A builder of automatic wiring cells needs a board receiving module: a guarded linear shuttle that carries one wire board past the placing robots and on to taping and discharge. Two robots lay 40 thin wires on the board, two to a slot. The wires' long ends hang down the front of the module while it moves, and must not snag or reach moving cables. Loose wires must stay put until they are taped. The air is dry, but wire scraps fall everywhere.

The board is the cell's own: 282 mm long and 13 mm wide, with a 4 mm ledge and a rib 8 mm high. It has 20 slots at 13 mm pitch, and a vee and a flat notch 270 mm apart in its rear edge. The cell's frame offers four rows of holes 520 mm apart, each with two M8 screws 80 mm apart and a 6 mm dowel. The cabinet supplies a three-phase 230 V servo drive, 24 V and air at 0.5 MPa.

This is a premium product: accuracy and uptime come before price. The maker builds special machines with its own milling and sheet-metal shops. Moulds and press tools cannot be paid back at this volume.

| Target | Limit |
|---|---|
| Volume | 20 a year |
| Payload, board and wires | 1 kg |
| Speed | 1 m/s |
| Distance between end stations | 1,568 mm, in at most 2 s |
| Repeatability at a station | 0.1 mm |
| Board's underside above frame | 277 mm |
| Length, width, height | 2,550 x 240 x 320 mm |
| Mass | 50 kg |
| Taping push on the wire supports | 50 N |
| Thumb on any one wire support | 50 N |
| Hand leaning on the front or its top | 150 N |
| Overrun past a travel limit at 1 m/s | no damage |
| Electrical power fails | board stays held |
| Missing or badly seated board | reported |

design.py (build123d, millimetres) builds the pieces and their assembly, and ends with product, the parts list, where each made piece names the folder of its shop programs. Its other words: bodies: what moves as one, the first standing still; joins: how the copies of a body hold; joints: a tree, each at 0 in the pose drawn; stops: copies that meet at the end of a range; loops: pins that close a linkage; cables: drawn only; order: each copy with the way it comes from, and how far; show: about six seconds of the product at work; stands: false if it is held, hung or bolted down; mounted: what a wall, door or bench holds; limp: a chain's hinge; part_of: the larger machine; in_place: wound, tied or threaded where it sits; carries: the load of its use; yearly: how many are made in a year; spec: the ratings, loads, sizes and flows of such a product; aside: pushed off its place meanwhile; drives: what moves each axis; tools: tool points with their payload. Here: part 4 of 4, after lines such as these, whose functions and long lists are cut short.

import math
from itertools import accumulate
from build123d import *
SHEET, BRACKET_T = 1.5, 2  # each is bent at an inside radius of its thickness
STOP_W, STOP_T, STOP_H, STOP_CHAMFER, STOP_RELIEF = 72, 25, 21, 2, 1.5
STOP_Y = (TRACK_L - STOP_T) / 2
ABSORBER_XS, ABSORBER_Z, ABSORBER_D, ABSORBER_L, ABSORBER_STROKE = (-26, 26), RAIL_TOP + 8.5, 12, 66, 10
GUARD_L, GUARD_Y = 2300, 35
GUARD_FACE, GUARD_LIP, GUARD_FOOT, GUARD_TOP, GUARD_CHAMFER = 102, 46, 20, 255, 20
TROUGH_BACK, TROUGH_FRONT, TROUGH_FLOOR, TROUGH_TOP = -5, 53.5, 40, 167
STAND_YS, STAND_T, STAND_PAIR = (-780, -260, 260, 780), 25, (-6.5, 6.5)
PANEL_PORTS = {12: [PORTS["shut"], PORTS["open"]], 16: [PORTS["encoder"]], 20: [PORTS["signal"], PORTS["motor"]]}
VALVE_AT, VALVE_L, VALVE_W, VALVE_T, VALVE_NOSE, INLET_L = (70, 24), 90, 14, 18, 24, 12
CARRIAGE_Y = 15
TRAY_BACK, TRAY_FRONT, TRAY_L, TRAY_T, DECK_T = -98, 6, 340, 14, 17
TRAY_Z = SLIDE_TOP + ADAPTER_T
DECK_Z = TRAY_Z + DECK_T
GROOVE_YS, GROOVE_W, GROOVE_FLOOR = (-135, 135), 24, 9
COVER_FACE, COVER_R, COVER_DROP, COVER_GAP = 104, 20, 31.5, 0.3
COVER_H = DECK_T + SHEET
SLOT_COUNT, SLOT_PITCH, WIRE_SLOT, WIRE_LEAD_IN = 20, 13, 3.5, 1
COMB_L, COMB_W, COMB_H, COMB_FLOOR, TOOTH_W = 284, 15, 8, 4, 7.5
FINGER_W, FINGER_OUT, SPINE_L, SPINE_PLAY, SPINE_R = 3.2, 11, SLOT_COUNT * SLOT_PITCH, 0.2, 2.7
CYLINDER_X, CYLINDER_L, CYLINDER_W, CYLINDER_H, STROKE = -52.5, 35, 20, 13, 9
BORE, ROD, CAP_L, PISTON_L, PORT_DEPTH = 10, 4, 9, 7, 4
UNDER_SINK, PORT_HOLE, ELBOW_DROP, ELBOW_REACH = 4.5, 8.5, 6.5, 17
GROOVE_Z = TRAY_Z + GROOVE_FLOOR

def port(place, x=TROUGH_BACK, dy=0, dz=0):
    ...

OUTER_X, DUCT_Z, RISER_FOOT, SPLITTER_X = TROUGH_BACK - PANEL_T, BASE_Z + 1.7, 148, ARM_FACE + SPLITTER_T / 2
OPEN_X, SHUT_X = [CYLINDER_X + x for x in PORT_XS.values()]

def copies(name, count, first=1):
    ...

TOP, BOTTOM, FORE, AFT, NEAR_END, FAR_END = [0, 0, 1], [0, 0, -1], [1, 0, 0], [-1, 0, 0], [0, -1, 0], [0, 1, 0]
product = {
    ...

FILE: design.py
    "spec": {
        "grams": 40000,
        "size": [None, GUARD_L, None],
        "volts": 230,
        # Air through both inlets, and through the near clamp's flow control into the room behind its piston
        "flows": [*[{"of": "air", "bar": 5, "in": list(port(place, OUTER_X - INLET_L + 1)), "out": list(port(place, TROUGH_BACK - 1)), "bore": 2.5}
                    for place in PANEL_PORTS[12]],
                  {"of": "air", "bar": 5, "in": [SHUT_X, CARRIAGE_Y + GROOVE_YS[0] + ELBOW_REACH - 1, GROOVE_Z - ELBOW_DROP],
                   "out": [CYLINDER_X + CYLINDER_L - CAP_L - 1, CARRIAGE_Y + GROOVE_YS[0], GROOVE_Z + CYLINDER_H / 2], "bore": 1}],
        "mates": [[stand, "M8"] for stand in copies("Stand", len(STAND_YS))],
        # Taping, a runaway into a stop, a thumb on one finger, and a hand on the cover and on the guard
        "loads": [{"on": "Comb bar-1", "newtons": 50, "way": BOTTOM, "at": [TRAY_BACK + TOOTH_W / 2, CARRIAGE_Y, DECK_Z + COMB_H]},
                  {"on": "End stop-2", "newtons": 2000, "way": FAR_END, "at": [0, STOP_Y - STOP_T / 2, ABSORBER_Z]},
                  {"on": "Finger row-1", "newtons": 50, "way": BOTTOM,
                   "at": [TRAY_BACK - FINGER_OUT + 1, CARRIAGE_Y + SLOT_PITCH / 2, DECK_Z + COMB_FLOOR + SHEET]},
                  {"on": "Cover-1", "newtons": 150, "way": BOTTOM, "at": [COVER_FACE - COVER_R, CARRIAGE_Y, TRAY_Z + COVER_H]},
                  {"on": "Guard plate-1", "newtons": 150, "way": AFT, "at": [GUARD_FACE, 0, GUARD_TOP - GUARD_CHAMFER]}],
    },
}
